The machine builders we supply keep asking for a motor for a single axis on their packaging and woodworking machines. I'd like us to make it: a finned AC servo motor with a holding brake and an encoder inside. It has to give 4.5 N m at 4,000 rpm all day and 18 N m in bursts, from an ordinary 400 V servo drive, in air up to 40 °C. They bolt it to a metal machine plate of at least 250 x 250 mm. It must turn smoothly at crawl speed, hold at least 5 N m with the power off, and meet IP64.

It goes into places that are already drawn. The flange has an 80 j6 spigot, 3 mm high, and four 7 mm holes on a 100 mm circle. The shaft is 14 k6 and 30 mm long from the mounting face, with a 5 mm key and an M5 centre thread, and hubs get pushed right up to its shoulder. Belts pull with up to 400 N at mid-shaft, and couplings push with up to 100 N along it. Stay within 105 mm square around the shaft, 315 mm behind the mounting face and 8.5 kg. The connectors may reach 90 mm from the axis on one side. The cables exist: M23 power with six contacts, including 24 V for the brake, and M23 signal with twelve. The drive reads a sine-cosine encoder with a serial channel, and a contact that opens when the winding is too hot. Fitters want to change the encoder from the back, with the motor still on the machine.

Plan on 3,000 a year and a middle price: cost matters, but not ahead of reliability. We have turning, milling, grinding, sheet metal, winding and painting in house, and the usual suppliers for castings, forgings, extrusions, stampings, mouldings, sintered parts, rubber and gears.

## Design

**What the machine asks of the motor**

The shaft power is 4.5 N m x 419 rad/s = 1,880 W. The belt's 400 N acts 27.5 mm in front of the front bearing's middle, and the bearings stand 216 mm apart. The front one carries 400 x 243.5/216 = 451 N, the rear one 51 N.

**Torque from a core that the mounting screws limit**

1. *Long and slim.* The 100 mm bolt circle limits the width before the 105 mm envelope does. An M6 screw head, 10 mm across, reaches in to 45 mm from the axis. The corner recesses therefore leave metal out to 44 mm there, which gives an 80 mm stator and a 4 mm wall. Torque has to come from length: 240 sheets of 0.5 mm make a 120 mm stack. With a 44 mm rotor, 4.75 N m in the gap is 216 N over 16,600 mm², or 13 kPa.

2. *Six poles, 18 slots, nine coils.* Each coil spans a full pole, three slots. Nine coils on single teeth have shorter ends, but a winding factor of 0.87. The same current and turns would need 139 mm of stack, with 15% more steel and magnet. I take the full-pitch winding: 36 turns of 0.85 mm wire a coil, three coils in series a phase. I estimate 1.08 N m/A, so 4.4 A gives 4.75 N m, of which iron and seals take about 0.2. Between lines it induces 1.08 x 419/√3 = 261 V hot and about 290 V cold, which leaves a 400 V drive some room for the winding's own drop.

3. *Stepped magnets for smooth running.* Cogging repeats every 20°. Four magnet rows, each turned 5° from the last, cancel its main part for 4% of the torque. Skewing the stator would do the same, but would twist every slot, liner and coil.

4. *Surface magnets under glass tape.* There are 24 arcs of N42SH, 3 mm thick, glued between noses on the core. At 4,000 rpm each pulls outward with 0.0118 kg x 0.0202 m x 419² = 42 N, little for its glue. The tape is the second hold. It carries no eddy currents, as a steel sleeve would. Turned 6061 end plates and rings trap its edges. The running gap is 0.5 mm.

**Getting the heat out**

5. *An extruded housing.* A die casting 225 mm long with 1° of draft would lose 3.9 mm a side along its bore. A 6063 extrusion has no draft, and its die also makes the fins, the screw ports and a 33 mm flat for the power connector.

6. *Small fins, and the machine's plate.* The losses are about 195 W (estimate). The plain sides, 4 x 0.091 x 0.225 = 0.082 m², shed only some 60 W at 60 K and 12 W/m²K. The large core leaves the fins 0.5 mm deep at the middle of a face and up to 5.5 mm toward its sides. The mounting plate must take much of the heat. On it I expect about 130 °C in the winding. Three switches open at 145 °C; the resin is class F and the other insulation class H.

**Holding a steel stack in aluminium**

7. *Shrunk, bonded, keyed and stopped.* The stack is 0.1 mm over its bore. At 90 K of warming, aluminium outgrows steel by 80 x 11.4e-6 x 90 = 0.08 mm, so the grip nearly goes, and with the smallest sheets it is gone. Heat-conducting epoxy backs it up, and so does an 8 x 7 x 25 key through the wall. At 18 N m the key sees about 460 N on 1.1 x 16 mm, or 26 MPa. A shoulder in front and a set screw 0.3 mm behind keep the stack from creeping any further than that.

**Shaft, bearings and seal**

8. *C45 shaft.* Counting only the 11 mm round under the output keyway, 18 N m gives 69 MPa of shear and the belt 32 MPa of bending. Together that is about 125 MPa, well below C45's yield of 305 MPa or more. Fatigue is reckoned on the full 14 mm: at most 62 MPa, at the sharp shoulder. Tripled for the notch, that is 186 MPa, under C45's roughly 250 MPa.

9. *One fixed bearing, one sliding.* A 6004 in front is held by shoulders and circlips. A 6202 behind slides as the housing grows, under 60 N from a wave washer. With the belt's pull, the 6004's 9.4 kN rating gives (9,400/451)³ million turns, some 38,000 h at 4,000 rpm.

10. *A gap instead of a lip.* A lip seal would reach IP65, but it rubs at 4.2 m/s and can run dry. A ring with 0.15 mm of gap and two grease grooves, in front of the sealed bearing, suits IP64. It lies 1 mm behind the shaft's shoulder, so a hub seated there runs clear.

**Brake, encoder and leads behind the winding**

11. *Brake inside the housing.* It is a bought 6 N m unit, 62 mm across. Behind the rear bearing it would put its 16 W beside the encoder. The power connector's 16 mm hole would also still need its own length behind the winding. Here connector and brake share that length, and the leads run in the 9.25 mm ring between brake and wall.

12. *Plugs, and one screw terminal for earth.* The power connector's leads, plugs and earth terminal are fitted on the bench and pass through its 14 mm bush. Brake, earth and thermal leads go through a crescent opening in the rear shield.

13. *Encoder last, under a lid.* A 1:10 taper and one screw fix it to the shaft, and a leaf coupling keeps its body from turning. The lid uncovers plugs and screw.

**Making**

- Housing: extruded, sawn, bored in one holding, tapped, slotted, painted.
- Two shields and feedback housing: A380 die castings. 3,000 a year carries the dies, which form ribs, bosses and room for leads. Their walls have draft, and most machined faces 0.3 to 0.5 mm of stock.
- Laminations: M400-50A from progressive dies, 720,000 of each kind a year.
- Shaft: turned, knurled, milled, ground.
- Gap ring, end plates and securing rings: turned 6061.
- Lid: laser-cut 5052. Gasket and labels: die cut.
- Bought: bearings, magnets, brake, encoder, connectors, plugs, insulation, seals, screws.

**Putting it together**

1. Weld, wind and impregnate the stator. Press the key into the housing, heat it to 180 °C, slide the stator in from the rear and fit the set screw.
2. Bond in the phase socket and lead clip. Fit the power connector and plug in the phases.
3. Press the shaft into the hot core. Add end plates, magnets, tape, rings and brake hub. Balance, magnetise, and press on the rear bearing.
4. Join the rotor to the flange shield and its bearing, and guide it in from the front. The 39.7 mm hub and 35 mm bearing pass the 45 mm stator bore.
5. Slide on the rear shield with the brake, turning the shaft until the splines mesh. Connect brake and earth.
6. Fit the encoder and set its zero. Add the feedback housing, plug in, and close the lid.

To change an encoder, open the lid, pull the plugs, take off the feedback housing by its four screws, peel the thermal socket off the encoder's back, undo the centre screw and the leaf coupling, and jack the encoder's shaft off its taper. The bonded stator is not replaceable.

**Check against the brief**

- 4.5 N m all day at 40 °C on the plate: to be tested. Without such a plate the motor must be derated.
- 18 N m: to be tested. 18 A gives 19.4 N m in the gap if the iron does not saturate.
- 400 V drive: to be tested at full load. The motor induces about 290 V at most, and the winding's own drop comes on top.
- Smooth at crawl speed: to be tested.
- Holding 5 N m: the brake is rated 6 N m, but not shown to keep 5 N m at the rear end's heat; its supplier must state the hot torque. The brake is for holding, not for stopping from speed. Yet a power cut closes it on a turning shaft, and worn linings could then let a hanging load drop. The brake must be one rated for emergency stops from 4,000 rpm; the energy of a stop with the heaviest load has to be worked out, and may call for a longer brake, with housing and shaft to match; the envelope leaves 30 mm.
- Belt and coupling loads: met for strength. An inward push above the 60 N preload can shift the shaft by the circlips' 0.2 mm plus the bearing's own play. The couplings' 100 N does so, and the wave washer must press with more than that.
- Flange and shaft: met, 80 j6 x 3 mm with four 7 mm holes on 100 mm, and 14 k6 x 30 mm with 5 mm key and M5. M23 cables and drive signals: six and twelve contacts, as asked; the cables' pin assignment and the drive's serial protocol have yet to be obtained and matched. Hub clearance: met for hubs up to 72 mm across; wider ones could touch the spigot's rim, so we must ask the machine builders for their widest.
- Envelope: met. 91 mm square, 285 mm behind the face over the lid screws, connectors 78.5 mm from the axis, against 105, 315 and 90 mm.
- Mass: met, 7.3 of 8.5 kg.
- IP64: to be tested. IP65 would need another flange shield.
- Encoder changed from the back: met for access. The 1:10 taper will stick: it slopes 0.05 a side, and steel's friction is 0.1 or more. The encoder's shaft must have a jacking thread to force it off, and freeing it is to be tested. The zero must be set again.
- Price: not costed; parts and labour at 3,000 a year have to be added up before release.
- Weak spot: I expect 105 to 120 °C at the rear end, and the encoder is rated for 120 °C. That margin needs measuring first. If none is left, the encoder must be one rated for more heat, or less heat must reach it. Metal that hot also burns a hand at a touch. Where people can reach the motor it must sit behind an open mesh guard, which our mounting instructions have to demand and the heat test has to include.

I have not yet worked these changes into the model that follows. The brake's rating, the wave washer and the jacking thread hold up its release; the guard must be in the instructions before the first motor ships.

design.py (build123d, millimetres) builds the pieces and their assembly, and ends with product, the parts list, where each made piece names the folder of its shop programs. Its other words: bodies: what moves as one, the first standing still; joins: how the copies of a body hold; joints: a tree, each at 0 in the pose drawn; cables: drawn only; order: each copy with the way it comes from, and how far; show: about six seconds of the product at work; stands: false if it is held, hung or bolted down; mounted: what a wall, door or bench holds; yearly: how many are made in a year; spec: the ratings, loads, sizes and flows of such a product; drives: what moves each axis; tolerances: datums, sizes and fits that matter, by piece. Part 1 of 3:

FILE: design.py
"""Finned brushless AC servo motor: 91 mm flange, 4.5 N m at 4000 rpm, with holding brake and encoder.

In the motor's own frame z runs along the axis from the mounting face to the lid, and x toward the connectors.
"""

import math

from build123d import *


# Body
SIZE = 91  # across the flats
FLANGE_T, HOUSING_L, SHIELD_T, CUP_L, LID_T = 6, 225, 9, 39, 2
NOTCH_R = 5.5  # in the four corner recesses
PORT_ALONG, PORT_OUT = 25, 40.5  # the eight screw places: along a face, and out from the axis
LEAD_IN = 0.5
DRAFT_OUT, DRAFT_IN = 1.6, 3  # of the die castings
CAST_R, STOCK = 1, 0.5  # their inside corners, and the stock on faces that are machined
TAP_DRILL = {2.5: 2.05, 3: 2.5, 4: 3.3, 5: 4.2}
PITCH = {2.5: 0.45, 3: 0.5, 4: 0.7, 5: 0.8}
CLEAR = {2.5: 2.7, 3: 3.4, 4: 4.5}
SINK_D, SINK_BORE, SINK_HEAD_D, SINK_HEAD_H = 8, 0.4, 7.5, 2.2  # countersink, its straight mouth, and the head of DIN 965 M4
BODY_SCREW_L = 20

# Finned housing
BAND = 59  # over the outer fins
CORE_D = 90
FINS, FIN_T, FIN_PITCH, OUTER_FIN_T, FIN_TIP_R = 8, 2, 6.2, 2.2, 0.4  # eight inner fins between two outer ones
PORT_GAP = 1.8  # opening of a screw port
PORT_FUNNEL, PORT_LIP = 1.8, 2.1  # depth of the channel above it, at its sides and at the lips, which stand higher to bear the tap
PORT_THREAD = 16
LAND_W = 33  # flat for the power connector and the rating plate
FRONT_BORE, STATOR_D, REAR_BORE = 78.5, 80, 80.5

# Spigots of the shields, for O-rings of 1.5 cord
SPIGOT_L, SPIGOT_WALL, CUP_PLAY = 6, 3, 0.06  # the two in the housing centre the rotor, and fit H7/js7; the feedback housing's has play
CORD, GROOVE_W, GROOVE_DEPTH, GROOVE_AT = 1.5, 2.1, 1.15, 1.8
FRONT_RING_D, REAR_RING_D = 76, 78

# Flange shield: IEC 60072 flange FF100, spigot 80 j6
FLANGE_CORNER_D, FLANGE_CORNER_R = 115, 2
BOLT_CIRCLE, BOLT_HOLE = 100, 7
PILOT_D, PILOT_H = 80, 3
FLANGE_RECESS, FLANGE_WEB, FRONT_HUB_D, FRONT_HUB_END = 1, 4.5, 50, 23  # the web lies behind the shaft's shoulder, so that a hub seated there runs clear
RIBS, RIB_T, RIB_HIGH, RIB_LOW = 6, 2.5, 18, 10
SEAL_SEAT_D, SEAL_SHOULDER_D, SEAL_GAP, GAP_RING_PRESS = 35, 33, 0.15, 0.06
GREASE_GROOVES, GREASE_W, GREASE_DEPTH, GREASE_PITCH = 2, 0.8, 1, 1.4  # in the gap ring's bore

# Sealed bearings 6004-2RS and 6202-2RS (bore, over the inner ring, outside, width), their circlips and wave washer
FRONT_BEARING, REAR_BEARING = (20, 27, 42, 12), (15, 21.4, 35, 11)
FRONT_BEARING_AT = 6.5
BORE_CLIP_T, BORE_CLIP_GROOVE, BORE_CLIP_SLOT = 1.75, 44.5, 1.85  # DIN 472 42
SHAFT_CLIP_T, SHAFT_CLIP_GROOVE, SHAFT_CLIP_SLOT = 1.2, 19, 1.3  # DIN 471 20
WAVE_OD, WAVE_ID, WAVE_T, WAVE_HIGH, WAVE_FREE = 34.6, 29, 0.4, 1.7, 3.8  # it takes up 0.3 of tolerances and 0.1 of growth with heat

# Rear shield
ARM_W = 61.5
REAR_WEB_FROM, REAR_WEB_TO = 4, 7.5
REAR_HUB_D, REAR_NOSE_D, REAR_NOSE_H, REAR_EYE_D = 43, 42, 2, 24
BOSS_D, LEAD_DEPTH = 8, 6.5
RELIEF_D, RELIEF_DEPTH = 87.6, 4.5  # groove that cores the rim out, under the housing's end
CRESCENT_R, CRESCENT_W, CRESCENT_ENDS = 30, 9, (-35, 20)  # way for the brake's socket and for the earth, brake and thermal leads
EARTH_R, EARTH_ANGLE, EARTH_SCREW_L, EARTH_THREAD = 31, 41, 8, 6  # on the encoder's side
DOWEL_D, DOWEL_L, DOWEL_IN, DOWEL_ANGLE = 3, 8, 5, 240  # clocks the brake

# Feedback housing and lid
CUP_FOOT_D, CUP_TOP_D, CUP_EDGE_R = 90.4, 82.6, 1.2
CUP_WALL, CUP_MOUTH_D, CUP_OPENING_D = 3, 79.8, 52
LUG_T, LUG_W, LUG_EDGE_R, SCALLOP_D, LUG_SCREW_L = 5, 10, 0.6, 8.6, 12
PAD_W, PAD_DRAFT = 30, 0.8
LID_D, LID_CIRCLE, LID_SCREWS, LID_SCREW_L = 69, 63, 3, 8
LID_WASHER = (5.6, 3.1, 1)  # DIN 7980 M3: outside, bore, thickness
LID_BOSS_D, LID_BOSS_H, LID_THREAD = 7, 10.5, 7
GASKET_D, GASKET_BORE, GASKET_T, GASKET_SEAT, GASKET_PLAY = 58, 51.8, 2, 1.35, 0.6  # self-adhesive closed-cell silicone sponge, too soft to bow the lid
LABEL, LABEL_T, LABEL_R = (50, 25), 0.1, 1
RATING_PLATE, RATING_PLATE_AT = (70, 26), 145

# Connectors: M23 x 1 flange sockets
POWER_AT, SIGNAL_AT = 213.5, 259
SOCKET_FLANGE, SOCKET_FLANGE_T, SOCKET_FLANGE_R, SOCKET_HOLES = 25, 2.2, 2.5, 19.8
SOCKET_THREAD_D, SOCKET_NECK_D, SOCKET_RING_D = 23, 21, 20
SOCKET_WAY_D, SOCKET_SEAL_D, SOCKET_SCREW_L, SOCKET_TAP = 16, 19, 6, 4.6
BUSH_BORE, BUSH_L, BUSH_COLLAR_D, BUSH_COLLAR_T = 14, 7.5, 17.4, 0.8
INSERT_D, INSERT_FROM, INSERT_TO, CONTACT_FROM = 18, 4, 14, 1
POWER_BASE_D, POWER_BASE_H, POWER_RING_AT, POWER_THREAD, POWER_NOSE_D, POWER_L = 25, 15, 18.8, (20, 28), 20.5, 33
POWER_THREAD_DEPTH, POWER_FLATS_ANGLE, POWER_GROOVE_ANGLE, POWER_GROOVE_W, POWER_LUG_ANGLE, POWER_LUG_W = 0.55, 20, 112, 2, 133, 4
SIGNAL_COLLAR, SIGNAL_RING_AT, SIGNAL_THREAD = (5.1, 7.3), 11, (14, 24.5)
CAP_D, CAP_FROM, CAP_RIM_D, CAP_RIM, CAP_RIBS = 24.6, 7.5, 28, (23, 27.5), 24
POWER_PINS_R, SIGNAL_PINS_R, SIGNAL_INNER_R = 4.6, 5.2, 1.9

# Stator: 18 slots, 6 poles, nine coils of 36 turns in star, 1.2 ohm a phase cold, 290 V between lines at 4000 rpm
# With the magnets at 105 C it gives 1.08 N m/A: 4.75 N m at 4.4 A, of which iron and seals take 0.2
# It then loses 195 W. On a 250 x 250 mounting plate in air of 40 C the winding reaches 130 C; the switches open at 145 C, the resin is class F, all other insulation class H
STACK_AT, SHEETS, SHEET_T = 45, 240, 0.5
STATOR_BORE, STATOR_SHRINK = 45, 0.1  # the interference eases when hot, so the stack is also bonded, keyed and stopped at both ends
STATOR_KEY, STATOR_KEY_OUT, NOTCH_PLAY = (8, 7, 25), 5, 0.2  # through the wall, under the rating plate; its round end stands out behind the seat and leads the stack's notch in
LOCK_Y, LOCK_SUNK, LOCK_L, LOCK_GAP, DOG_D, DOG_L = -9, 0.1, 8, 0.3, 3.5, 2.5  # a set screw beside it is the stop behind the stack
SLOTS, TOOTH_W, SLOT_MOUTH, SLOT_FROM, SLOT_CENTRE = 18, 4, 2.2, 23.5, 30.25
WELDS, WELD_GROOVE_D, WELD_GROOVE_DEPTH = 6, 3, 1
LINER_T, LINER_OVER, WEDGE_LAP, RESIN = 0.3, 3, 2.5, 0.02  # liner and wedge are of one strip, and lap each other
STAGGER = 0.12  # room beside a liner for the sheets' stagger; the winding presses it to the slot's bottom
COILS, COIL_SPAN, FIRST_COIL, TURNS = 9, 3, 10, 36
END_TURN = [  # degrees from the coil's first slot, radius, height above the stack, half sizes across and along the bore
    (0, 29, 2.5, 3.9, 2.1), (0.5, 30.2, 5.5, 3.7, 2.3), (3, 32.9, 9.4, 3.3, 2.8), (10, 34.6, 13.4, 3.2, 3.2), (22, 34.3, 16.2, 3.2, 3.3),
    (36, 30.6, 16.6, 3.2, 3.3), (49, 27.7, 14.2, 3.2, 3.2), (57, 27.7, 9.6, 3.3, 2.8), (59.6, 28.5, 5.6, 3.7, 2.3), (60, 29, 2.5, 3.9, 2.1)]
END_D, END_H = 74.6, 19  # the end windings are pressed to these sizes
BAND_T, BAND_W, BAND_AT = 0.3, 12, 7  # tape that covers the end turns where they come within 4 of the housing
PAPER_T, PAPER_GAP, PAPER_LAP, PAPER_FROM, PAPER_ARC = 0.25, 0.05, 0.3, 3.5, 32  # phase paper: so far past the bundle's middle, from this height, over this arc of the stator
SWITCH_D, SWITCH_H, SWITCH_CAP, SWITCH_R, SWITCH_ANGLE, SWITCH_COILS = 9, 4, 0.4, 32, 30, (6, 7, 8)  # one on a coil of each phase

# Rotor: the magnet rows are stepped by a quarter of a slot against cogging
POLES, MAGNET_ROWS, MAGNET_T, MAGNET_ARC, MAGNET_GAP, GLUE = 6, 4, 3, 50, 0.2, 0.05
ROTOR_D, WRAP_T = 44, 0.3
NOSE_W, NOSE_H, NOSE_R = 3.1, 1.2, 0.25  # noses on the core's sheets locate the magnets, and are bonded to their flanks
PINS, PIN_HOLE_D, PIN_CIRCLE = 2, 2, 31  # the stacking jig's pins
PLATE_T, PLATE_L, PLATE_RIM, PLATE_SLOPE, PLATE_LAND, PLATE_RECESS_D = 6, 10, 2, 1.5, 2, 36
RING_BORE, RING_L, RING_LIP, RING_LIP_D = 42, 6, 1, 38
PRESS, RING_PRESS, SEAT_PRESS = 0.05, 0.08, 0.01  # interference of the end plates' knurled seats, the rings and the ground bearing seats
CORE_PRESS, CORE_KNURL = 0.02, 0.1  # interference of the core's seat as turned, and the depth of its straight knurl, whose crests bite into every punched sheet

# Shaft: end 14 k6 x 30 with DIN 332 centre thread M5 and DIN 6885 key
SHAFT_D, SHAFT_OUT, SHAFT_THREAD, SHAFT_DRILL, CENTRE_D = 14, 30, 12.5, 17, 8
NECK_D, PLATE_SEAT_D, CORE_SEAT_D, TAIL_D, SHAFT_END = 23, 24, 25, 14, 243
KEY, KEY_SEAT, KEY_AT = (5, 5, 21), 3, -15
BRAKE_KEY, BRAKE_KEY_SEAT = (6, 6, 14), 3.5
TAPER_D, TAPER_L, TAPER, TAPER_PILOT_D, TAPER_PILOT_L, TAIL_THREAD, TAIL_DRILL = 9.25, 9, 0.1, 8, 10, 19, 22  # encoder seat 1:10

# Brake and encoder
BRAKE_D, BRAKE_L, BRAKE_BORE, BRAKE_CIRCLE, BRAKE_THREAD, BRAKE_SCREW_L = 62, 32, 37, 54, 9, 20  # body and disc pass over the rear bearing, and come off with the shield
BRAKE_HUB_D, BRAKE_HUB_L, BRAKE_SEAT_D, BRAKE_PLATE_T, BRAKE_PLATE_BORE, BRAKE_DISC_D, BRAKE_DISC_T = 32, 16, 20, 3, 41, 51, 4
BRAKE_PLAY = 0.03  # of its body on the shield's nose, and of its hub on the shaft
SPLINES, SPLINE_D, SPLINE_MODULE, SPLINE_L, SPLINE_PLAY = 25, 40, 1.5, 10, 0.04  # DIN 5480 40 x 1.5 x 25
BRAKE_ANGLES, BRAKE_SOCKET, BRAKE_SOCKET_R, BRAKE_SOCKET_ANGLE = (60, 180, 300), (4.8, 7, 14), 28.4, -26
ENCODER_D, ENCODER_L, ENCODER_GAP, ENCODER_BOSS_D, ENCODER_SHAFT_D, ENCODER_SCREW_L, ENCODER_SCREW_AT = 50, 22, 1, 24, 12, 35, 261
COUPLING_SPAN, COUPLING_PAD_D, COUPLING_T, COUPLING_SCREW_L, COUPLING_THREAD = 58, 8, 0.3, 6, 7
COUPLING_RING, LEAF_W, LEAF_ROOT, INNER_LEAF, OUTER_LEAF = (49, 42), 1, 4, (14, -5), 17  # the ring's diameters; where an inner leaf starts, and where an outer one ends
PHASE_SOCKET, PHASE_PLUG, PHASE_IN, PHASE_PITCH = (7.2, 14.4, 10), (5.2, 12.4, 10), 6, 4.2  # the plug passes the lead bush
PHASE_R, PHASE_ANGLE, PHASE_AT = 35.8, 68, 193
CLIP, CLIP_WALL, CLIP_ANGLE, CLIP_AT = (5, 13), 1, 35, 209  # holds the phase leads to the wall
PLUG, PLUG_R, PLUG_IN, PLUG_PITCH = (5, 12, 7.5), 17, 3, 1.25
PAIR_PLUG, PAIR_IN, PAIR_PITCH = (3.2, 5.4, 7), 4, 2  # two poles, for the brake and the thermal switches
THERMAL_SOCKET, THERMAL_AT = (7, 9, 4.8), (8, -16)  # on the encoder's back, under the lid
LUG_TERMINAL_T, LUG_TERMINAL_L, LUG_TERMINAL_TUBE, LUG_TERMINAL_TURN = 1.6, 14, 4.2, -108
EARTH_WASHER = (7.6, 4.1, 0.9)  # DIN 127 M4: outside, bore, thickness

# Places along the axis, and sizes that follow
HALF = SIZE / 2
SHIELD_AT = FLANGE_T + HOUSING_L
CUP_AT = SHIELD_AT + SHIELD_T
LID_AT = CUP_AT + CUP_L
STACK_L = SHEETS * SHEET_T
LINER_L = STACK_L + 2 * LINER_OVER
STACK_MID, STACK_END = STACK_AT + STACK_L / 2, STACK_AT + STACK_L
BORE_CLIP_AT = FRONT_BEARING_AT + FRONT_BEARING[3]
BRAKE_FACE = SHIELD_AT - SPIGOT_L
BRAKE_AT = BRAKE_FACE - BRAKE_L
BRAKE_CLIP_AT = BRAKE_AT + BRAKE_HUB_L
REAR_BEARING_AT = BRAKE_FACE - REAR_NOSE_H
WAVE_AT = REAR_BEARING_AT + REAR_BEARING[3]
ENCODER_AT = CUP_AT + SPIGOT_L
ENCODER_BACK = ENCODER_AT + ENCODER_GAP + ENCODER_L
THERMAL_LEVEL = ENCODER_BACK + THERMAL_SOCKET[2] / 2
CORE_OD = ROTOR_D - 2 * (WRAP_T + MAGNET_T + GLUE)
SINK_DEPTH = SINK_BORE + SINK_D / 2 - 2 - SINK_HEAD_H  # of the head below the face
SLOT_ANGLE = 360 / SLOTS
ROW_TURN = 360 / POLES + SLOT_ANGLE / MAGNET_ROWS  # from one row of the core to the next: a pole and a step
STATOR_KEY_AT, LOCK_AT = STACK_END + STATOR_KEY_OUT - STATOR_KEY[2] / 2, STACK_END + LOCK_GAP + DOG_D / 2
WEB_BACK = SHIELD_AT + REAR_WEB_TO
COIL_ANGLES = [FIRST_COIL + k * 360 / COILS for k in range(COILS)]
BODY_PORTS = [(x * PORT_ALONG, y * PORT_OUT) for x, y in ((1, 1), (-1, 1), (-1, -1), (1, -1))]
LUG_PORTS = [(y, x) for x, y in BODY_PORTS]
SOCKET_SCREWS = [(x * SOCKET_HOLES / 2, y * SOCKET_HOLES / 2) for x, y in ((1, 1), (-1, 1), (-1, -1), (1, -1))]
COUPLING_HOLES = [(0, COUPLING_SPAN / 2), (0, -COUPLING_SPAN / 2)]
UP = (Align.CENTER, Align.CENTER, Align.MIN)
DOWN = (Align.CENTER, Align.CENTER, Align.MAX)


def polar(r, angle, *z):
    return (r * math.cos(math.radians(angle)), r * math.sin(math.radians(angle)), *z)


def lean(depth, angle):
    return depth * math.tan(math.radians(angle))


BOLT_HOLES = [polar(BOLT_CIRCLE / 2, 45 + 90 * k) for k in range(4)]
LID_HOLES = [polar(LID_CIRCLE / 2, 360 / LID_SCREWS * k) for k in range(LID_SCREWS)]
BRAKE_HOLES = [polar(BRAKE_CIRCLE / 2, a) for a in BRAKE_ANGLES]
EARTH_HOLE, DOWEL_HOLE = polar(EARTH_R, EARTH_ANGLE), polar(BRAKE_CIRCLE / 2, DOWEL_ANGLE)
POWER_PINS = [polar(POWER_PINS_R, 30 + 60 * k) for k in range(6)]
SIGNAL_PINS = [polar(SIGNAL_PINS_R, 40 * k) for k in range(9)] + [polar(SIGNAL_INNER_R, 60 + 120 * k) for k in range(3)]


def outline(points):
    """A flat face through (u, v) or (u, v, corner radius)."""
    with BuildSketch() as flat:
        Polygon(*[p[:2] for p in points], align=None)
        for u, v, radius in (p for p in points if len(p) == 3):
            fillet(flat.vertices().sort_by_distance((u, v, 0))[0], radius)
    return flat.sketch


def half_section(points):
    """The face through (radius, z) that is revolved about z."""
    return Plane.XZ * outline(points)


def cross(width):
    """The body's outline: a square with four corner recesses."""
    with BuildSketch() as flat:
        Rectangle(SIZE, width)
        Rectangle(width, SIZE)
        fillet(flat.vertices().sort_by_distance((0, 0, 0))[:4], NOTCH_R)
    return flat.sketch


def spigot(bore, root, way, play=0):
    """(radius, z) of a spigot with its O-ring groove, from its root to its end."""
    r, floor = (bore - play) / 2, bore / 2 - GROOVE_DEPTH
    steps = [(r, 0), (r, GROOVE_AT), (floor, GROOVE_AT), (floor, GROOVE_AT + GROOVE_W), (r, GROOVE_AT + GROOVE_W), (r, SPIGOT_L - LEAD_IN), (r - LEAD_IN, SPIGOT_L)]
    return [(radius, root + way * z) for radius, z in steps]


def tapped(d, thread, drill):
    """A blind tapped hole from z = 0 downward, with the drill's point."""
    core = TAP_DRILL[d] / 2
    with BuildPart() as hole:
        revolve(half_section([(0, 0), (0, -drill - lean(core, 20)), (core, -drill), (core, -thread), (d / 2, -thread), (d / 2, 0)]), Axis.Z)
    return hole.part


def countersunk(depth):
    """The hole for a countersunk M4, from z = 0 downward."""
    r = CLEAR[4] / 2
    with BuildPart() as hole:
        revolve(half_section([(0, 0), (0, -depth), (r, -depth), (r, r - SINK_D / 2 - SINK_BORE), (SINK_D / 2, -SINK_BORE), (SINK_D / 2, 0)]), Axis.Z)
    return hole.part


def side_face(z):
    """The connectors' face at a place along the axis: its x points to the drive end, its z outward."""
    return Location((HALF, 0, z), (0, 90, 0))


# ---------------------------------------------------------------- Body


def housing_section(bore):
    """The extruded profile: fins on a round core, eight screw ports, and a land on the connectors' side."""
    outer_fin = BAND / 2 - OUTER_FIN_T
    inner_fin = (FINS - 1) * FIN_PITCH / 2 + FIN_T / 2
    funnel, lip = HALF - PORT_FUNNEL, HALF - PORT_LIP
    with BuildSketch() as channels:
        with GridLocations(FIN_PITCH, 0, FINS - 1, 1):
            Rectangle(FIN_PITCH - FIN_T, SIZE, align=(Align.CENTER, Align.MIN))
        Circle(CORE_D / 2, mode=Mode.SUBTRACT)
        add(outline([(inner_fin, SIZE), (inner_fin, funnel), (PORT_ALONG - PORT_GAP / 2, lip), (PORT_ALONG - PORT_GAP / 2, PORT_OUT),
                     (PORT_ALONG + PORT_GAP / 2, PORT_OUT), (PORT_ALONG + PORT_GAP / 2, lip), (outer_fin, funnel), (outer_fin, SIZE)]))
        with Locations((PORT_ALONG, PORT_OUT)):
            Circle(TAP_DRILL[4] / 2)
        mirror(about=Plane.YZ)
    with BuildSketch() as section:
        add(cross(BAND))
        with PolarLocations(0, 4):
            add(channels.sketch, mode=Mode.SUBTRACT)
        Rectangle(HALF, LAND_W, align=(Align.MIN, Align.CENTER))
        fillet([v for v in section.vertices() if max(abs(v.X), abs(v.Y)) > HALF - 0.01 and (abs(v.Y) > LAND_W / 2 - 0.01 or v.X < 0)], FIN_TIP_R)
        Circle(bore / 2, mode=Mode.SUBTRACT)
    return section.sketch


HOUSING_BORE = [  # (radius, z), from the drive end
    (FRONT_BORE / 2 + LEAD_IN, 0), (FRONT_BORE / 2, 3 * LEAD_IN), (FRONT_BORE / 2, STACK_AT - FLANGE_T), (STATOR_D / 2, STACK_AT - FLANGE_T),
    (STATOR_D / 2, STACK_END - FLANGE_T + 1), (REAR_BORE / 2, STACK_END - FLANGE_T + 2), (REAR_BORE / 2, HOUSING_L - 3 * LEAD_IN), (REAR_BORE / 2 + LEAD_IN, HOUSING_L)]
SOCKET_DRILL = SOCKET_TAP + 1.6 * PITCH[2.5]


def make_housing():
    with BuildPart() as housing:
        extrude(housing_section(FRONT_BORE), HOUSING_L)
        revolve(half_section([(0, 0), *HOUSING_BORE, (0, HOUSING_L)]), Axis.Z, mode=Mode.SUBTRACT)
        with Locations((0, 0, 0), (0, 0, HOUSING_L - PORT_THREAD)), Locations(*BODY_PORTS):
            Cylinder(2, PORT_THREAD, align=UP, mode=Mode.SUBTRACT)  # M4
        with Locations(side_face(POWER_AT - FLANGE_T)):
            Hole(SOCKET_WAY_D / 2, 10)
            with Locations(*SOCKET_SCREWS):
                add(tapped(2.5, SOCKET_TAP, SOCKET_DRILL), mode=Mode.SUBTRACT)
        with Locations(side_face(LOCK_AT - FLANGE_T)), Locations((0, LOCK_Y)):
            Hole(2.5, LOCK_L)  # M5
        with BuildSketch(Plane(side_face(STATOR_KEY_AT - FLANGE_T))):
            SlotOverall(STATOR_KEY[2], STATOR_KEY[0])  # P9
        extrude(amount=-STATOR_KEY[1], mode=Mode.SUBTRACT)
    return housing.part


FLANGE_FRONT_BORE = [(SEAL_SEAT_D / 2 + LEAD_IN, FLANGE_RECESS), (SEAL_SEAT_D / 2, FLANGE_RECESS + LEAD_IN), (SEAL_SEAT_D / 2, FLANGE_WEB), (SEAL_SHOULDER_D / 2, FLANGE_WEB)]  # (radius, z): the gap ring's seat
FLANGE_REAR_BORE = [  # the bearing's seat, H7
    (FRONT_BEARING[2] / 2 + LEAD_IN, FRONT_HUB_END), (FRONT_BEARING[2] / 2, FRONT_HUB_END - LEAD_IN), (FRONT_BEARING[2] / 2, FRONT_BEARING_AT), (SEAL_SHOULDER_D / 2, FRONT_BEARING_AT)]
PILOT = [(PILOT_D / 2 - LEAD_IN, -PILOT_H), (PILOT_D / 2, LEAD_IN - PILOT_H), (PILOT_D / 2, 0)]
FLANGE_WAIST = FLANGE_WEB - STOCK  # where the cored bore is narrowest


def flange_casting():
    """As it leaves the die, which parts at the plate's inner face."""
    ring, pilot, hub, top, parting = FRONT_BORE / 2 - SPIGOT_WALL, PILOT_D / 2 - SPIGOT_WALL, FRONT_HUB_D / 2, FLANGE_T + SPIGOT_L, FLANGE_T + STOCK
    seat, seal, shoulder, floor = FRONT_BEARING[2] / 2 - 0.3, SEAL_SEAT_D / 2 - 0.3, SEAL_SHOULDER_D / 2 - 0.3, FRONT_BEARING_AT + STOCK
    with BuildPart() as rib:  # from the hub down to the spigot
        foot, crest = RIB_T / 2 + lean(RIB_HIGH - FLANGE_WEB, DRAFT_IN), RIB_T / 2
        side = [(foot + 1.5 * CAST_R, FLANGE_WEB - 1), (foot + 1.5 * CAST_R, FLANGE_WEB), (foot, FLANGE_WEB, CAST_R), (crest, RIB_HIGH)]
        extrude(Plane.YZ.offset(hub - 1) * outline([*side, *[(-y, *rest) for y, *rest in side[::-1]]]), ring - hub + 1.5, dir=(1, 0, 0))
        split(bisect_by=Plane((hub, 0, RIB_HIGH - 1), z_dir=(RIB_HIGH - RIB_LOW, 0, ring - hub)), keep=Keep.BOTTOM)
    with BuildPart() as casting:
        with BuildSketch(Plane.XY.offset(parting)) as plate:
            Rectangle(SIZE, SIZE)
            Circle(FLANGE_CORNER_D / 2, mode=Mode.INTERSECT)
            fillet(plate.vertices(), FLANGE_CORNER_R)
        extrude(amount=-FLANGE_T - 2 * STOCK, taper=DRAFT_OUT)
        Hole(ring + 1)
        revolve(half_section([
            (seat, FRONT_HUB_END), (seat - lean(FRONT_HUB_END - floor, DRAFT_IN - 0.5), floor, CAST_R), (shoulder, floor), (shoulder - 0.3, FLANGE_WAIST), (seal - 0.35, FLANGE_WAIST, 0.6), (seal, FLANGE_RECESS),
            (pilot - lean(PILOT_H + FLANGE_RECESS, 2 * DRAFT_IN), FLANGE_RECESS, CAST_R), (pilot, -PILOT_H), (PILOT_D / 2 + 0.3, -PILOT_H), (PILOT_D / 2 + 0.55, -STOCK, CAST_R), (PILOT_D / 2 + 2, -STOCK),
            (PILOT_D / 2 + 2, parting), (FRONT_BORE / 2 + 0.55, parting, CAST_R), (FRONT_BORE / 2 + 0.3, top), (ring, top),
            (ring - lean(top - FLANGE_WEB, DRAFT_IN + 1), FLANGE_WEB, 1.5 * CAST_R), (hub + lean(FRONT_HUB_END - FLANGE_WEB, DRAFT_IN), FLANGE_WEB, 1.5 * CAST_R), (hub, FRONT_HUB_END)]), Axis.Z)
        with PolarLocations(0, RIBS):
            add(rib.part)
    return casting.part


def make_flange_shield():
    with BuildPart() as shield:
        add(flange_casting())
        revolve(half_section([*PILOT, (SIZE, 0), (SIZE, -PILOT_H)]), Axis.Z, mode=Mode.SUBTRACT)
        revolve(half_section([*spigot(FRONT_BORE, FLANGE_T, 1), (SIZE, FLANGE_T + SPIGOT_L), (SIZE, FLANGE_T)]), Axis.Z, mode=Mode.SUBTRACT)
        revolve(half_section([(0, FLANGE_RECESS), *FLANGE_FRONT_BORE, *FLANGE_REAR_BORE[::-1], (0, FRONT_HUB_END)]), Axis.Z, mode=Mode.SUBTRACT)
        with Locations((0, 0, BORE_CLIP_AT)):
            Cylinder(BORE_CLIP_GROOVE / 2, BORE_CLIP_SLOT, align=UP, mode=Mode.SUBTRACT)
        with Locations(*BOLT_HOLES):
            Hole(BOLT_HOLE / 2)
        with Locations(*[Location(p, (180, 0, 0)) for p in BODY_PORTS]):
            add(countersunk(FLANGE_T), mode=Mode.SUBTRACT)
    return shield.part


NOSE_END, SEAT_FLOOR = -SPIGOT_L - REAR_NOSE_H, WAVE_AT + WAVE_HIGH - SHIELD_AT
REAR_SEAT = [(REAR_BEARING[2] / 2 + LEAD_IN, NOSE_END), (REAR_BEARING[2] / 2, NOSE_END + LEAD_IN), (REAR_BEARING[2] / 2, SEAT_FLOOR), (REAR_EYE_D / 2 - 1, SEAT_FLOOR)]  # (radius, z), H7
REAR_NOSE = [((REAR_NOSE_D - BRAKE_PLAY) / 2 - LEAD_IN, NOSE_END), ((REAR_NOSE_D - BRAKE_PLAY) / 2, NOSE_END + LEAD_IN), ((REAR_NOSE_D - BRAKE_PLAY) / 2, -SPIGOT_L)]  # centres the brake
COUPLING_DRILL, DOWEL_DRILL = COUPLING_THREAD + 1.5, DOWEL_IN + 1.5


def rear_casting():
    """As it leaves the die, which parts at the plate's inner face."""
    ring, hub, top, low, rim = REAR_BORE / 2 - SPIGOT_WALL, REAR_HUB_D / 2, SHIELD_T + SPIGOT_L, -SPIGOT_L - STOCK, REAR_BORE / 2 + 0.3
    seat, floor, boss = REAR_BEARING[2] / 2 - 0.3, SEAT_FLOOR - STOCK, BOSS_D / 2 - 0.5
    with BuildPart() as room:  # between hub and spigot, round the bosses of the brake and its dowel
        with BuildSketch(Plane.XY.offset(low)):
            Circle(ring)
        extrude(amount=REAR_WEB_FROM - low, taper=DRAFT_IN)
        with BuildSketch(Plane.XY.offset(low)) as plan:
            Circle(hub)
            with Locations(*[Location(polar(BRAKE_CIRCLE / 2 - boss, angle), angle) for angle in (*BRAKE_ANGLES, DOWEL_ANGLE)]):
                SlotCenterToCenter(2 * boss, 2 * boss)
            fillet([v for v in plan.vertices() if math.hypot(v.X, v.Y) < hub + 0.01 and abs(v.Y) > 0.01], 2 * CAST_R)
        extrude(amount=REAR_WEB_FROM - low, taper=-DRAFT_IN, mode=Mode.SUBTRACT)
        fillet(room.edges().group_by(Axis.Z)[-1], CAST_R)
    with BuildPart() as casting:
        extrude(Plane.XY.offset(-STOCK) * cross(ARM_W), SHIELD_T + 2 * STOCK, taper=DRAFT_OUT)
        Hole(RELIEF_D / 2 + 0.5)
        revolve(half_section([
            (seat, NOSE_END), (seat - lean(floor - NOSE_END, DRAFT_IN), floor, CAST_R), (REAR_EYE_D / 2 + 0.35, floor), (REAR_EYE_D / 2, REAR_WEB_TO),
            (ring - lean(top - REAR_WEB_TO, DRAFT_IN + 1), REAR_WEB_TO, CAST_R), (ring, top), (rim, top), (rim + 0.25, SHIELD_T + STOCK, CAST_R),
            (RELIEF_D / 2 + 0.8, SHIELD_T + STOCK), (RELIEF_D / 2 + 0.8, -STOCK), (RELIEF_D / 2, -STOCK), (RELIEF_D / 2 - lean(RELIEF_DEPTH + STOCK, DRAFT_IN + 1), RELIEF_DEPTH, 0.8 * CAST_R),
            (rim + lean(RELIEF_DEPTH - low, DRAFT_IN), RELIEF_DEPTH, 0.8 * CAST_R), (rim, low), (hub - 0.1, low), (hub - 0.2, NOSE_END)]), Axis.Z)
        add(room.part, mode=Mode.SUBTRACT)
        pad = REAR_WEB_TO - EARTH_THREAD
        foot = boss + lean(REAR_WEB_FROM - pad, DRAFT_IN + 2)
        with Locations(EARTH_HOLE):  # pad for the earth screw's thread
            add(revolve(half_section([(0, REAR_WEB_FROM + 1), (foot + CAST_R, REAR_WEB_FROM + 1), (foot + CAST_R, REAR_WEB_FROM), (foot, REAR_WEB_FROM, CAST_R), (boss, pad), (0, pad)]), Axis.Z, mode=Mode.PRIVATE))
        foot = boss + lean(top - REAR_WEB_TO, DRAFT_IN + 1)
        with Locations(*COUPLING_HOLES):  # bosses for the encoder's spring plate
            add(revolve(half_section([(0, REAR_WEB_TO - 1), (foot + 1.5 * CAST_R, REAR_WEB_TO - 1), (foot + 1.5 * CAST_R, REAR_WEB_TO), (foot, REAR_WEB_TO, CAST_R), (boss, top), (0, top)]), Axis.Z, mode=Mode.PRIVATE))
        with BuildSketch(Plane.XY.offset(REAR_WEB_TO)):
            SlotArc(Edge.make_three_point_arc(*[polar(CRESCENT_R, angle) for angle in (CRESCENT_ENDS[0], 0, CRESCENT_ENDS[1])]), CRESCENT_W)
        extrude(amount=REAR_WEB_FROM - REAR_WEB_TO, taper=-2 * DRAFT_IN, mode=Mode.SUBTRACT)
        for ports, d in ((BODY_PORTS, CLEAR[4]), (LUG_PORTS, TAP_DRILL[4])):  # cored leads for the drill
            with Locations(*[(*p, SHIELD_T + STOCK) for p in ports]):
                Cone(d / 2 - lean(LEAD_DEPTH, DRAFT_IN + 0.7), d / 2, LEAD_DEPTH, align=DOWN, mode=Mode.SUBTRACT)
    return casting.part


def make_rear_shield():
    with BuildPart() as shield:
        add(rear_casting())
        revolve(half_section([*spigot(REAR_BORE, 0, -1), *REAR_NOSE[::-1], (SIZE, NOSE_END), (SIZE, 0)]), Axis.Z, mode=Mode.SUBTRACT)
        revolve(half_section([*spigot(REAR_BORE, SHIELD_T, 1, CUP_PLAY), (SIZE, SHIELD_T + SPIGOT_L), (SIZE, SHIELD_T)]), Axis.Z, mode=Mode.SUBTRACT)
        revolve(half_section([(0, NOSE_END), *REAR_SEAT, (0, SEAT_FLOOR)]), Axis.Z, mode=Mode.SUBTRACT)
        with Locations(*BRAKE_HOLES):
            Hole(CLEAR[4] / 2)
        with Locations(*[(*p, SHIELD_T + SPIGOT_L) for p in COUPLING_HOLES]):
            add(tapped(3, COUPLING_THREAD, COUPLING_DRILL), mode=Mode.SUBTRACT)
        with Locations((*DOWEL_HOLE, -SPIGOT_L)):
            Cylinder(DOWEL_D / 2, DOWEL_IN + 0.5, align=UP, mode=Mode.SUBTRACT)  # H7
            Cylinder(DOWEL_D / 2 - 0.1, DOWEL_DRILL, align=UP, mode=Mode.SUBTRACT)
        with Locations(*[(*p, SHIELD_T) for p in BODY_PORTS]):
            add(countersunk(SHIELD_T), mode=Mode.SUBTRACT)
        with Locations(*LUG_PORTS, EARTH_HOLE):
            Hole(2)  # M4
    return shield.part


CUP_REGISTER = [(REAR_BORE / 2 + LEAD_IN, 0), (REAR_BORE / 2, 3 * LEAD_IN), (REAR_BORE / 2, SPIGOT_L + 0.5), (REAR_BORE / 2 - 1.5, SPIGOT_L + 0.5)]  # (radius, z)
CUP_ROOF = CUP_L - CUP_WALL
LID_DRILL = LID_THREAD + 1.5


def cup_room():
    """The room inside the feedback housing as it is cored, with its opening and the gasket's recess."""
    seat, opening, recess = CUP_L - GASKET_SEAT, CUP_OPENING_D / 2, (GASKET_D + GASKET_PLAY) / 2
    with BuildPart() as room:
        revolve(half_section([(0, -STOCK), (CUP_MOUTH_D / 2, -STOCK), (CUP_TOP_D / 2 - CUP_WALL, CUP_ROOF, 2 * CAST_R), (opening, CUP_ROOF), (opening - 0.25, seat), (recess, seat), (recess + 0.15, CUP_L), (0, CUP_L)]), Axis.Z)
        with BuildSketch(Plane.XY.offset(CUP_L - LID_BOSS_H)):  # bosses for the lid's screws, tied to the wall
            with PolarLocations(LID_CIRCLE / 2 + LID_BOSS_D, LID_SCREWS):
                SlotCenterToCenter(2 * LID_BOSS_D, LID_BOSS_D - 0.5)
        extrude(amount=LID_BOSS_H - CUP_WALL, taper=-DRAFT_IN - 1, mode=Mode.SUBTRACT)
        roots = [e for e in room.edges(Select.NEW) if e.length < 2 * LID_BOSS_D and e.center().Z < CUP_ROOF + 0.1]
        fillet(roots, CAST_R)
    return room.part


def cup_casting():
    """As it leaves the die, which parts at its foot."""
    high, pad_top = CUP_L + STOCK, (LID_D / 2, HALF + 0.25)
    with BuildPart() as casting:
        with BuildSketch(Plane.XY.offset(CUP_L)) as pad, Locations((sum(pad_top) / 2, 0)):
            Rectangle(pad_top[1] - pad_top[0], PAD_W)
            fillet(pad.vertices().group_by(Axis.X)[-1], CUP_EDGE_R)
        extrude(amount=-high, taper=-PAD_DRAFT)
        with Locations((0, 0, -STOCK)):
            Cone(CUP_FOOT_D / 2, CUP_TOP_D / 2, high, align=UP)
        fillet([e for e in casting.edges() if 0 < e.center().X < HALF - 2 and 1 < e.center().Z < CUP_L - 1], 1.5 * CAST_R)
        fillet(casting.edges().group_by(Axis.Z)[-1], CUP_EDGE_R - 0.2)
        with BuildPart():
            with BuildSketch(Plane.XY.offset(-STOCK)):
                with GridLocations(0, 2 * PORT_ALONG, 1, 2):
                    SlotOverall(SIZE, LUG_W)
            lugs = extrude(amount=LUG_T + STOCK, taper=DRAFT_OUT + 0.6)
            fillet(lugs.edges().group_by(Axis.Z)[-1], LUG_EDGE_R)
        fillet([e for e in casting.edges(Select.NEW) if abs(e.center().Y) > PORT_ALONG + 4 and 0 < e.center().Z < LUG_T - 1], 2 * CAST_R)
        with Locations(*[(*p, LUG_T) for p in LUG_PORTS]):  # room for the screws' heads
            Cone(SCALLOP_D / 2, SCALLOP_D / 2 + lean(CUP_L, PAD_DRAFT + 0.2), CUP_L, align=UP, mode=Mode.SUBTRACT)
        add(cup_room(), mode=Mode.SUBTRACT)
    return casting.part


def make_feedback_housing():
    with BuildPart() as cup:
        add(cup_casting())
        revolve(half_section([(0, -1), (SIZE, -1), (SIZE, 0), *CUP_REGISTER, (0, CUP_REGISTER[-1][1])]), Axis.Z, mode=Mode.SUBTRACT)
        with Locations(*[(*p, LUG_T) for p in LUG_PORTS]):
            Hole(CLEAR[4] / 2, LUG_T)
        with Locations(*[(*p, CUP_L) for p in LID_HOLES]):
            add(tapped(3, LID_THREAD, LID_DRILL), mode=Mode.SUBTRACT)
        with Locations(side_face(SIGNAL_AT - CUP_AT)):
            Box(2 * CUP_L, PAD_W + 4, 2, align=UP, mode=Mode.SUBTRACT)
            Hole(SOCKET_WAY_D / 2, 10)
            with Locations(*SOCKET_SCREWS):
                add(tapped(2.5, SOCKET_TAP, SOCKET_DRILL), mode=Mode.SUBTRACT)
    return cup.part


def make_lid():
    with BuildPart() as lid:
        with BuildSketch():
            Circle(LID_D / 2)
            with Locations(*LID_HOLES):
                Circle(CLEAR[3] / 2, mode=Mode.SUBTRACT)
        extrude(amount=LID_T)
    return lid.part


def make_lid_gasket():
    with BuildPart() as gasket:
        with BuildSketch():
            Circle(GASKET_D / 2)
            Circle(GASKET_BORE / 2, mode=Mode.SUBTRACT)
        extrude(amount=GASKET_T)
    return gasket.part


def make_label(size=LABEL):
    with BuildPart() as label:
        with BuildSketch():
            RectangleRounded(*size, LABEL_R)
        extrude(amount=LABEL_T)
    return label.part


def make_rating_plate():
    return make_label(RATING_PLATE)


GAP_RING_L, GAP_RING_BORE = FLANGE_WEB - FLANGE_RECESS, FRONT_BEARING[0] + 2 * SEAL_GAP
GREASE_AT = [(GAP_RING_L - GREASE_W) / 2 + (k - (GREASE_GROOVES - 1) / 2) * GREASE_PITCH for k in range(GREASE_GROOVES)]


def make_gap_ring():
    """A gap seal whose grooves are packed with grease. With the sealed bearing behind it, it keeps dust and splashes out (IP64), and has no lip to run dry."""
    with BuildPart() as ring:
        with BuildSketch():
            Circle((SEAL_SEAT_D + GAP_RING_PRESS) / 2)
            Circle(GAP_RING_BORE / 2, mode=Mode.SUBTRACT)
        extrude(amount=GAP_RING_L)
        chamfer(ring.edges().group_by(Axis.Z)[-1].sort_by(SortBy.RADIUS)[-1], LEAD_IN)
        with Locations(*[(0, 0, z) for z in GREASE_AT]):
            Cylinder(GAP_RING_BORE / 2 + GREASE_DEPTH, GREASE_W, align=UP, mode=Mode.SUBTRACT)
    return ring.part


# ---------------------------------------------------------------- Stator


def slot_half_width(x, inset):
    """Between parallel-sided teeth, at x from the axis."""
    half = math.radians(SLOT_ANGLE / 2)
    return (x * math.sin(half) - TOOTH_W / 2 - inset) / math.cos(half)


SLOT_BOTTOM_R = SLOT_CENTRE * math.sin(math.radians(SLOT_ANGLE / 2)) - TOOTH_W / 2
LINER_FROM, LINER_SHIFT = SLOT_FROM + RESIN, STAGGER - RESIN
LINED = STAGGER + LINER_T + RESIN  # by so much a lined slot is smaller all round
WEDGE_END = LINER_FROM + WEDGE_LAP
WEDGE_SIDE = [(WEDGE_END, LINED), (LINER_FROM, LINED)], [(LINER_FROM + LINER_T, LINED + LINER_T), (WEDGE_END, LINED + LINER_T)]  # (x, inset), outside and inside
WEDGE_OUTSIDE, WEDGE_INSIDE = ([(x, slot_half_width(x - LINER_SHIFT, inset)) for x, inset in side] for side in WEDGE_SIDE)
WEDGE_SECTION = [*WEDGE_OUTSIDE, *[(x, -y) for x, y in WEDGE_OUTSIDE[::-1] + WEDGE_INSIDE[::-1]], *WEDGE_INSIDE]


def slot_shape(start, inset):
    """A round-bottomed slot along +x, from start outward, smaller all round by inset."""
    radius = SLOT_BOTTOM_R - inset
    x, y = polar(radius, 90 + SLOT_ANGLE / 2)
    with BuildSketch() as slot:
        with BuildLine():
            Polyline((SLOT_CENTRE + x, -y), (start, -slot_half_width(start, inset)), (start, slot_half_width(start, inset)), (SLOT_CENTRE + x, y))
            ThreePointArc((SLOT_CENTRE + x, y), (SLOT_CENTRE + radius, 0), (SLOT_CENTRE + x, -y))
        make_face()
    return slot.sketch


WELD_GROOVES = [polar((STATOR_D + WELD_GROOVE_D) / 2 - WELD_GROOVE_DEPTH, SLOT_ANGLE + 360 / WELDS * k) for k in range(WELDS)]
NOTCH_FLOOR, NOTCH_W, NOTCH_CORNER = HALF - LOCK_SUNK - STATOR_KEY[1] - 0.3, STATOR_KEY[0] + NOTCH_PLAY, 0.3


def make_stator_lamination():
    with BuildPart() as sheet:
        with BuildSketch():
            Circle((STATOR_D + STATOR_SHRINK) / 2)
            Circle(STATOR_BORE / 2, mode=Mode.SUBTRACT)
            with PolarLocations(0, SLOTS, FIRST_COIL):
                add(slot_shape(SLOT_FROM, 0), mode=Mode.SUBTRACT)
                Rectangle(SLOT_CENTRE, SLOT_MOUTH, align=(Align.MIN, Align.CENTER), mode=Mode.SUBTRACT)
            with Locations(*WELD_GROOVES):
                Circle(WELD_GROOVE_D / 2, mode=Mode.SUBTRACT)
            with Locations((NOTCH_FLOOR, 0)):
                RectangleRounded(NOTCH_W, NOTCH_W, NOTCH_CORNER, align=(Align.MIN, Align.CENTER), mode=Mode.SUBTRACT)
        extrude(amount=SHEET_T)
    return sheet.part


def make_slot_liner():
    with BuildPart() as liner:
        with BuildSketch():
            with Locations((LINER_SHIFT, 0)):
                add(slot_shape(LINER_FROM - LINER_SHIFT, STAGGER))
                add(slot_shape(STATOR_BORE / 2, STAGGER + LINER_T), mode=Mode.SUBTRACT)
        extrude(amount=LINER_L / 2, both=True)
    return liner.part


def make_slot_wedge():
    with BuildPart() as wedge:
        extrude(outline(WEDGE_SECTION), LINER_L / 2, both=True)
    return wedge.part


def end_turn_sections():
    """The plane of each section of an end turn, with its x outward, and the bundle's half sizes there."""
    centres = [Vector(polar(r, angle, STACK_L / 2 + height)) for angle, r, height, *_ in END_TURN]
    ways = [Vector(0, 0, 1), *(b - a for a, b in zip(centres, centres[2:])), Vector(0, 0, -1)]
    return [(Plane(centre, way.cross(Vector(polar(1, angle, 0))).cross(way), way), across, along) for centre, way, (angle, _, _, across, along) in zip(centres, ways, END_TURN)]


def end_turn(out=0):
    """The bundle between its two slots, larger all round by out."""
    with BuildPart() as bundle:
        for plane, across, along in end_turn_sections():
            with BuildSketch(plane):
                Ellipse(across + out, along + out)
        loft()
    return bundle.part


def make_coil():
    """It leaves its first slot outward and enters the second from inside, under the next coil."""
    # The turns of 0.85 wire are drawn as their bundle
    with BuildPart() as coil:
        add(end_turn())
        Cylinder(END_D / 2, STACK_L + 2 * END_H, rotation=(0, 0, 180), mode=Mode.INTERSECT)
        mirror(about=Plane.XY)
        with BuildSketch():
            with PolarLocations(LINER_SHIFT, 2, 0, 2 * COIL_SPAN * SLOT_ANGLE):
                add(slot_shape(WEDGE_END + RESIN - LINER_SHIFT, LINED))
                add(slot_shape(LINER_FROM + LINER_T + RESIN - LINER_SHIFT, LINED + LINER_T + RESIN))
        extrude(amount=LINER_L / 2, both=True)
    return coil.part

def make_phase_paper(end):
    """Folded round the inner side of a coil's outgoing leg, where the coil of the phase before crosses it. end: 1 at the rear, -1 at the drive end."""
    with BuildPart() as paper:
        for plane, across, along in end_turn_sections():
            with BuildSketch(plane), Locations((PAPER_LAP, 0)):
                Rectangle(across + 1.2, 2 * along + 2, align=(Align.MAX, Align.CENTER))
        loft()
        split(bisect_by=Plane.XZ.rotated((0, 0, PAPER_ARC)))
        with Locations((0, 0, STACK_L / 2 + PAPER_FROM)):
            Cylinder(END_D / 2, END_H - PAPER_FROM, rotation=(0, 0, 180), align=UP, mode=Mode.INTERSECT)
        add(end_turn(PAPER_GAP + PAPER_T), mode=Mode.INTERSECT)
        add(end_turn(PAPER_GAP), mode=Mode.SUBTRACT)
        if end < 0:
            mirror(about=Plane.XY, mode=Mode.REPLACE)
    return paper.part


def make_tube(outer, inner, length):
    with BuildPart() as tube:
        with BuildSketch():
            Circle(outer / 2)
            Circle(inner / 2, mode=Mode.SUBTRACT)
        extrude(amount=length)
    return tube.part


def make_winding_band():
    return make_tube(END_D + 2 * BAND_T, END_D, BAND_W)


def make_thermal_switch():
    """In its closed cap, whose reinforced insulation (IEC 61800-5-1) parts the 24 V circuit from the winding."""
    with BuildPart() as switch:
        Cylinder(SWITCH_D / 2 + SWITCH_CAP, SWITCH_H + 2 * SWITCH_CAP, align=UP)
        fillet(switch.edges().filter_by(GeomType.CIRCLE), 2 * SWITCH_CAP)
    return switch.part


# ---------------------------------------------------------------- Rotor

SHAFT_STEPS = [  # diameter, and where it ends
    (SHAFT_D, 0), (FRONT_BEARING[0] + SEAT_PRESS, BORE_CLIP_AT), (NECK_D, STACK_AT - PLATE_L), (PLATE_SEAT_D + PRESS, STACK_AT), (CORE_SEAT_D + CORE_PRESS, STACK_END),
    (PLATE_SEAT_D + PRESS, STACK_END + PLATE_L), (NECK_D, BRAKE_AT), (BRAKE_SEAT_D - BRAKE_PLAY, REAR_BEARING_AT), (REAR_BEARING[0] + SEAT_PRESS, WAVE_AT + LEAD_IN), (TAIL_D, SHAFT_END)]
SHAFT_GROOVES = [FRONT_BEARING_AT - SHAFT_CLIP_SLOT, BRAKE_CLIP_AT]
KEYWAYS = [(KEY, KEY_AT, SHAFT_D / 2 - KEY_SEAT), (BRAKE_KEY, BRAKE_AT + BRAKE_HUB_L / 2, BRAKE_SEAT_D / 2 - BRAKE_KEY_SEAT)]  # key, its middle, its floor


def shaft_profile(stock=None):
    """(radius, z) from the output end to the tail; each step has a lead-in toward its own end of the shaft. stock: by where a step ends."""
    points, start = [], -SHAFT_OUT
    for d, end in SHAFT_STEPS:
        r, edge = d / 2 + (stock or {}).get(end, 0), 0.15 if end == STACK_END else 0.3
        points += [(d / 2 - edge, start), (r, start + 2 * edge)] if start < STACK_AT else [(r, start)]
        points += [(r, end - 2 * edge), (d / 2 - edge, end)] if end > STACK_AT else [(r, end)]
        start = end
    return points


def make_shaft():
    with BuildPart() as shaft:
        revolve(half_section([(0, -SHAFT_OUT), *shaft_profile(), (0, SHAFT_END)]), Axis.Z)
        for z in SHAFT_GROOVES:
            with Locations((0, 0, z)):
                add(make_tube(NECK_D, SHAFT_CLIP_GROOVE, SHAFT_CLIP_SLOT), mode=Mode.SUBTRACT)
        for (width, height, length), middle, floor in KEYWAYS:
            with BuildSketch(Plane((0, floor, middle), (0, 0, 1), (0, 1, 0))):
                SlotOverall(length, width)
            extrude(amount=height, mode=Mode.SUBTRACT)
        with Locations(Location((0, 0, -SHAFT_OUT), (180, 0, 0))):
            add(tapped(5, SHAFT_THREAD, SHAFT_DRILL), mode=Mode.SUBTRACT)
            CounterSinkHole(2, CENTRE_D / 2, 4, 60)
        with Locations((0, 0, SHAFT_END)):
            add(tapped(4, TAIL_THREAD, TAIL_DRILL), mode=Mode.SUBTRACT)
            Hole(TAPER_PILOT_D / 2, TAPER_PILOT_L)
            with Locations((0, 0, -TAPER_PILOT_L)):
                Cone(0, TAPER_PILOT_D / 2, lean(TAPER_PILOT_D / 2, 20), align=DOWN, mode=Mode.SUBTRACT)
            Cone((TAPER_D - TAPER * (TAPER_L + 0.5)) / 2, TAPER_D / 2, TAPER_L + 0.5, align=DOWN, mode=Mode.SUBTRACT)
            CounterSinkHole(2, TAPER_D / 2 + LEAD_IN, 4, 60)
    return shaft.part


PIN_HOLES_AT = [polar(PIN_CIRCLE / 2, 360 / PINS * pin - row * ROW_TURN) for row in range(MAGNET_ROWS) for pin in range(PINS)]
NOSE_ANGLE = (MAGNET_ARC + 360 / POLES) / 2


def make_rotor_lamination():
    """Each row of the core is stacked on its own pair of holes, which turns its noses on by one step."""
    with BuildPart() as sheet:
        with BuildSketch():
            Circle(CORE_OD / 2)
            with PolarLocations(CORE_OD / 2, POLES, NOSE_ANGLE):
                RectangleRounded(2 * NOSE_H, NOSE_W, NOSE_R)
            Circle(CORE_SEAT_D / 2, mode=Mode.SUBTRACT)
            with Locations(*PIN_HOLES_AT):
                Circle(PIN_HOLE_D / 2, mode=Mode.SUBTRACT)
        extrude(amount=SHEET_T)
    return sheet.part


MAGNET_PITCH = STACK_L / MAGNET_ROWS
MAGNET_L, MAGNET_R = MAGNET_PITCH - MAGNET_GAP, CORE_OD / 2 + GLUE


def make_magnet():
    with BuildPart() as magnet:
        revolve(half_section([(MAGNET_R, 0), (MAGNET_R + MAGNET_T, 0), (MAGNET_R + MAGNET_T, MAGNET_L), (MAGNET_R, MAGNET_L)]), Axis.Z, MAGNET_ARC)
    return magnet.part


WRAP_BED = [  # (radius, z) on an end plate: the tape steps down under the securing ring
    (ROTOR_D / 2 - WRAP_T, 0), (ROTOR_D / 2 - WRAP_T, PLATE_RIM), (RING_BORE / 2 - WRAP_T, PLATE_RIM + PLATE_SLOPE), (RING_BORE / 2 - WRAP_T, PLATE_L - PLATE_LAND)]
PLATE_OUTSIDE = [*[(r - RESIN, z) for r, z in WRAP_BED], ((RING_BORE + RING_PRESS) / 2, PLATE_L - PLATE_LAND), ((RING_BORE + RING_PRESS) / 2, PLATE_L - 0.3), ((RING_BORE + RING_PRESS) / 2 - 0.3, PLATE_L)]
PLATE_INSIDE = [(PLATE_RECESS_D / 2, PLATE_L), (PLATE_RECESS_D / 2, PLATE_T), (PLATE_SEAT_D / 2, PLATE_T), (PLATE_SEAT_D / 2, 0.3), (PLATE_SEAT_D / 2 + 0.3, 0)]
RING_INSIDE = [(RING_BORE / 2 + 0.3, -RING_L), (RING_BORE / 2, 0.6 - RING_L), (RING_BORE / 2, 0), (RING_LIP_D / 2, 0), (RING_LIP_D / 2, RING_LIP)]


def make_end_plate():
    with BuildPart() as plate:
        revolve(half_section([*PLATE_OUTSIDE, *PLATE_INSIDE]), Axis.Z)
    return plate.part


def make_securing_ring():
    with BuildPart() as ring:
        revolve(half_section([*RING_INSIDE, (ROTOR_D / 2, RING_LIP), (ROTOR_D / 2, -RING_L)]), Axis.Z)
    return ring.part


def make_rotor_wrap():
    bed = [(r, -STACK_L / 2 - z) for r, z in WRAP_BED[:0:-1]] + [(r, STACK_L / 2 + z) for r, z in WRAP_BED[1:]]
    with BuildPart() as wrap:
        revolve(half_section([*bed, *[(r + WRAP_T, z) for r, z in bed[::-1]]]), Axis.Z)
    return wrap.part


# ---------------------------------------------------------------- Bought parts


def make_bearing_ring(bearing, outer):
    # The balls, cage and two lip seals are drawn as part of the outer ring, the balls as one hoop in the inner ring's groove
    bore, middle, outside, width = bearing
    pitch, ball = (outside + bore) / 4, 0.15 * (outside - bore)
    with BuildPart() as ring:
        add(make_tube(outside, middle + 0.2, width) if outer else make_tube(middle, bore, width))
        chamfer(ring.edges().filter_by(GeomType.CIRCLE).group_by(SortBy.RADIUS)[-1 if outer else 0], 0.3)
        with Locations((0, 0, width / 2)):
            Torus(pitch, ball if outer else ball + 0.1, mode=Mode.ADD if outer else Mode.SUBTRACT)
    return ring.part


def make_bore_circlip(lug=5.9, back=4.1, hole=2.5, gap=7.1):
    outer = BORE_CLIP_GROOVE / 2
    reach, across = outer - lug + hole, gap / 2 + hole
    turn = math.asin(across / reach)
    with BuildPart() as ring:
        with BuildSketch() as flat:
            Circle(outer + back)
            with Locations((0, -0.2 * back)):
                Circle(outer - 0.8 * back, mode=Mode.SUBTRACT)  # off centre: the ring thins toward its lugs
            with Locations(Rot(Z=math.degrees(turn))), Locations((-gap / 4, -outer)):
                Rectangle(2 * hole + gap / 2, 2 * lug)
            mirror(about=Plane.YZ)
            Circle(outer, mode=Mode.INTERSECT)
            Rectangle(gap, 2 * outer, align=(Align.CENTER, Align.MAX), mode=Mode.SUBTRACT)
            fillet(flat.vertices(), 0.2 * back)
            with Locations(*[(side * across, -reach * math.cos(turn)) for side in (-1, 1)]):
                Circle(hole / 2, mode=Mode.SUBTRACT)  # for the pliers
        extrude(amount=BORE_CLIP_T)
    return ring.part


def make_shaft_circlip(lug=4, back=2.6, hole=2, gap=3.6):
    inner, across = SHAFT_CLIP_GROOVE / 2, (gap + lug) / 2
    down = math.sqrt((inner + lug - hole) ** 2 - across**2)
    with BuildPart() as ring:
        with BuildSketch() as flat:
            with Locations((0, 0.2 * back)):
                Circle(inner + 0.8 * back)  # off centre: the ring thins toward its lugs
            with Locations((-across, -0.6 * inner), (across, -0.6 * inner)):
                Rectangle(lug, inner + lug, align=(Align.CENTER, Align.MAX))
            Circle(inner + lug, mode=Mode.INTERSECT)
            Circle(inner, mode=Mode.SUBTRACT)
            Rectangle(gap, inner + 2 * lug, align=(Align.CENTER, Align.MAX), mode=Mode.SUBTRACT)
            fillet(flat.vertices(), 0.15 * back)
            with Locations((-across, -down), (across, -down)):
                Circle(hole / 2, mode=Mode.SUBTRACT)  # for the pliers
        extrude(amount=SHAFT_CLIP_T)
    return ring.part


def make_wave_washer():
    wave = (WAVE_HIGH - WAVE_T) / 2
    rims = [Edge.make_spline([polar(d / 2, a, wave + wave * math.cos(math.radians(3 * a))) for a in range(0, 360, 10)], periodic=True) for d in (WAVE_ID, WAVE_OD)]
    with BuildPart() as washer:
        extrude(Face.make_surface_from_curves(*rims), WAVE_T, dir=(0, 0, 1))
    return washer.part


def make_key(size):
    width, height, length = size
    with BuildPart() as key:
        with BuildSketch():
            SlotOverall(length, width)
        extrude(amount=height)
        chamfer(key.edges().group_by(Axis.Z)[0] + key.edges().group_by(Axis.Z)[-1], 0.3)
    return key.part


def make_o_ring(bore):
    with BuildPart() as ring:
        Torus((bore + CORD) / 2, CORD / 2)
    return ring.part


def six_lobes(across):
    with BuildSketch() as star:
        Circle(across / 2)
        with PolarLocations(0.56 * across, 6):
            Circle(0.2 * across, mode=Mode.SUBTRACT)
    return star.sketch


def make_screw(d, length, head, recess):
    """head: its (radius, z) from the shank to the top; recess: the face that the driver enters by."""
    top = head[-1][1]
    with BuildPart() as screw:
        revolve(half_section([(0, -length), (0.39 * d, -length), (d / 2, 0.12 * d - length), *head, (0, top)]), Axis.Z)
        extrude(Plane.XY.offset(top) * recess, -0.45 * d, mode=Mode.SUBTRACT)
    return screw.part


def make_socket_screw(d, length):
    head, key = {3: (5.5, 2.5), 4: (7, 3)}[d]
    return make_screw(d, length, [(d / 2, 0), (head / 2, 0), (head / 2, 0.9 * d), (0.45 * head, d)], RegularPolygon(key / 2, 6, major_radius=False))


def make_countersunk_screw():
    return make_screw(4, BODY_SCREW_L, [(2, -SINK_HEAD_H), (SINK_HEAD_D / 2, SINK_HEAD_D / 2 - 2 - SINK_HEAD_H), (SINK_HEAD_D / 2, 0)], six_lobes(3.95))


def make_lug_screw():
    return make_screw(4, LUG_SCREW_L, [(2, 0), (4, 0), (4, 2.4, 0.6), (2.2, 3.1)], six_lobes(3.95))
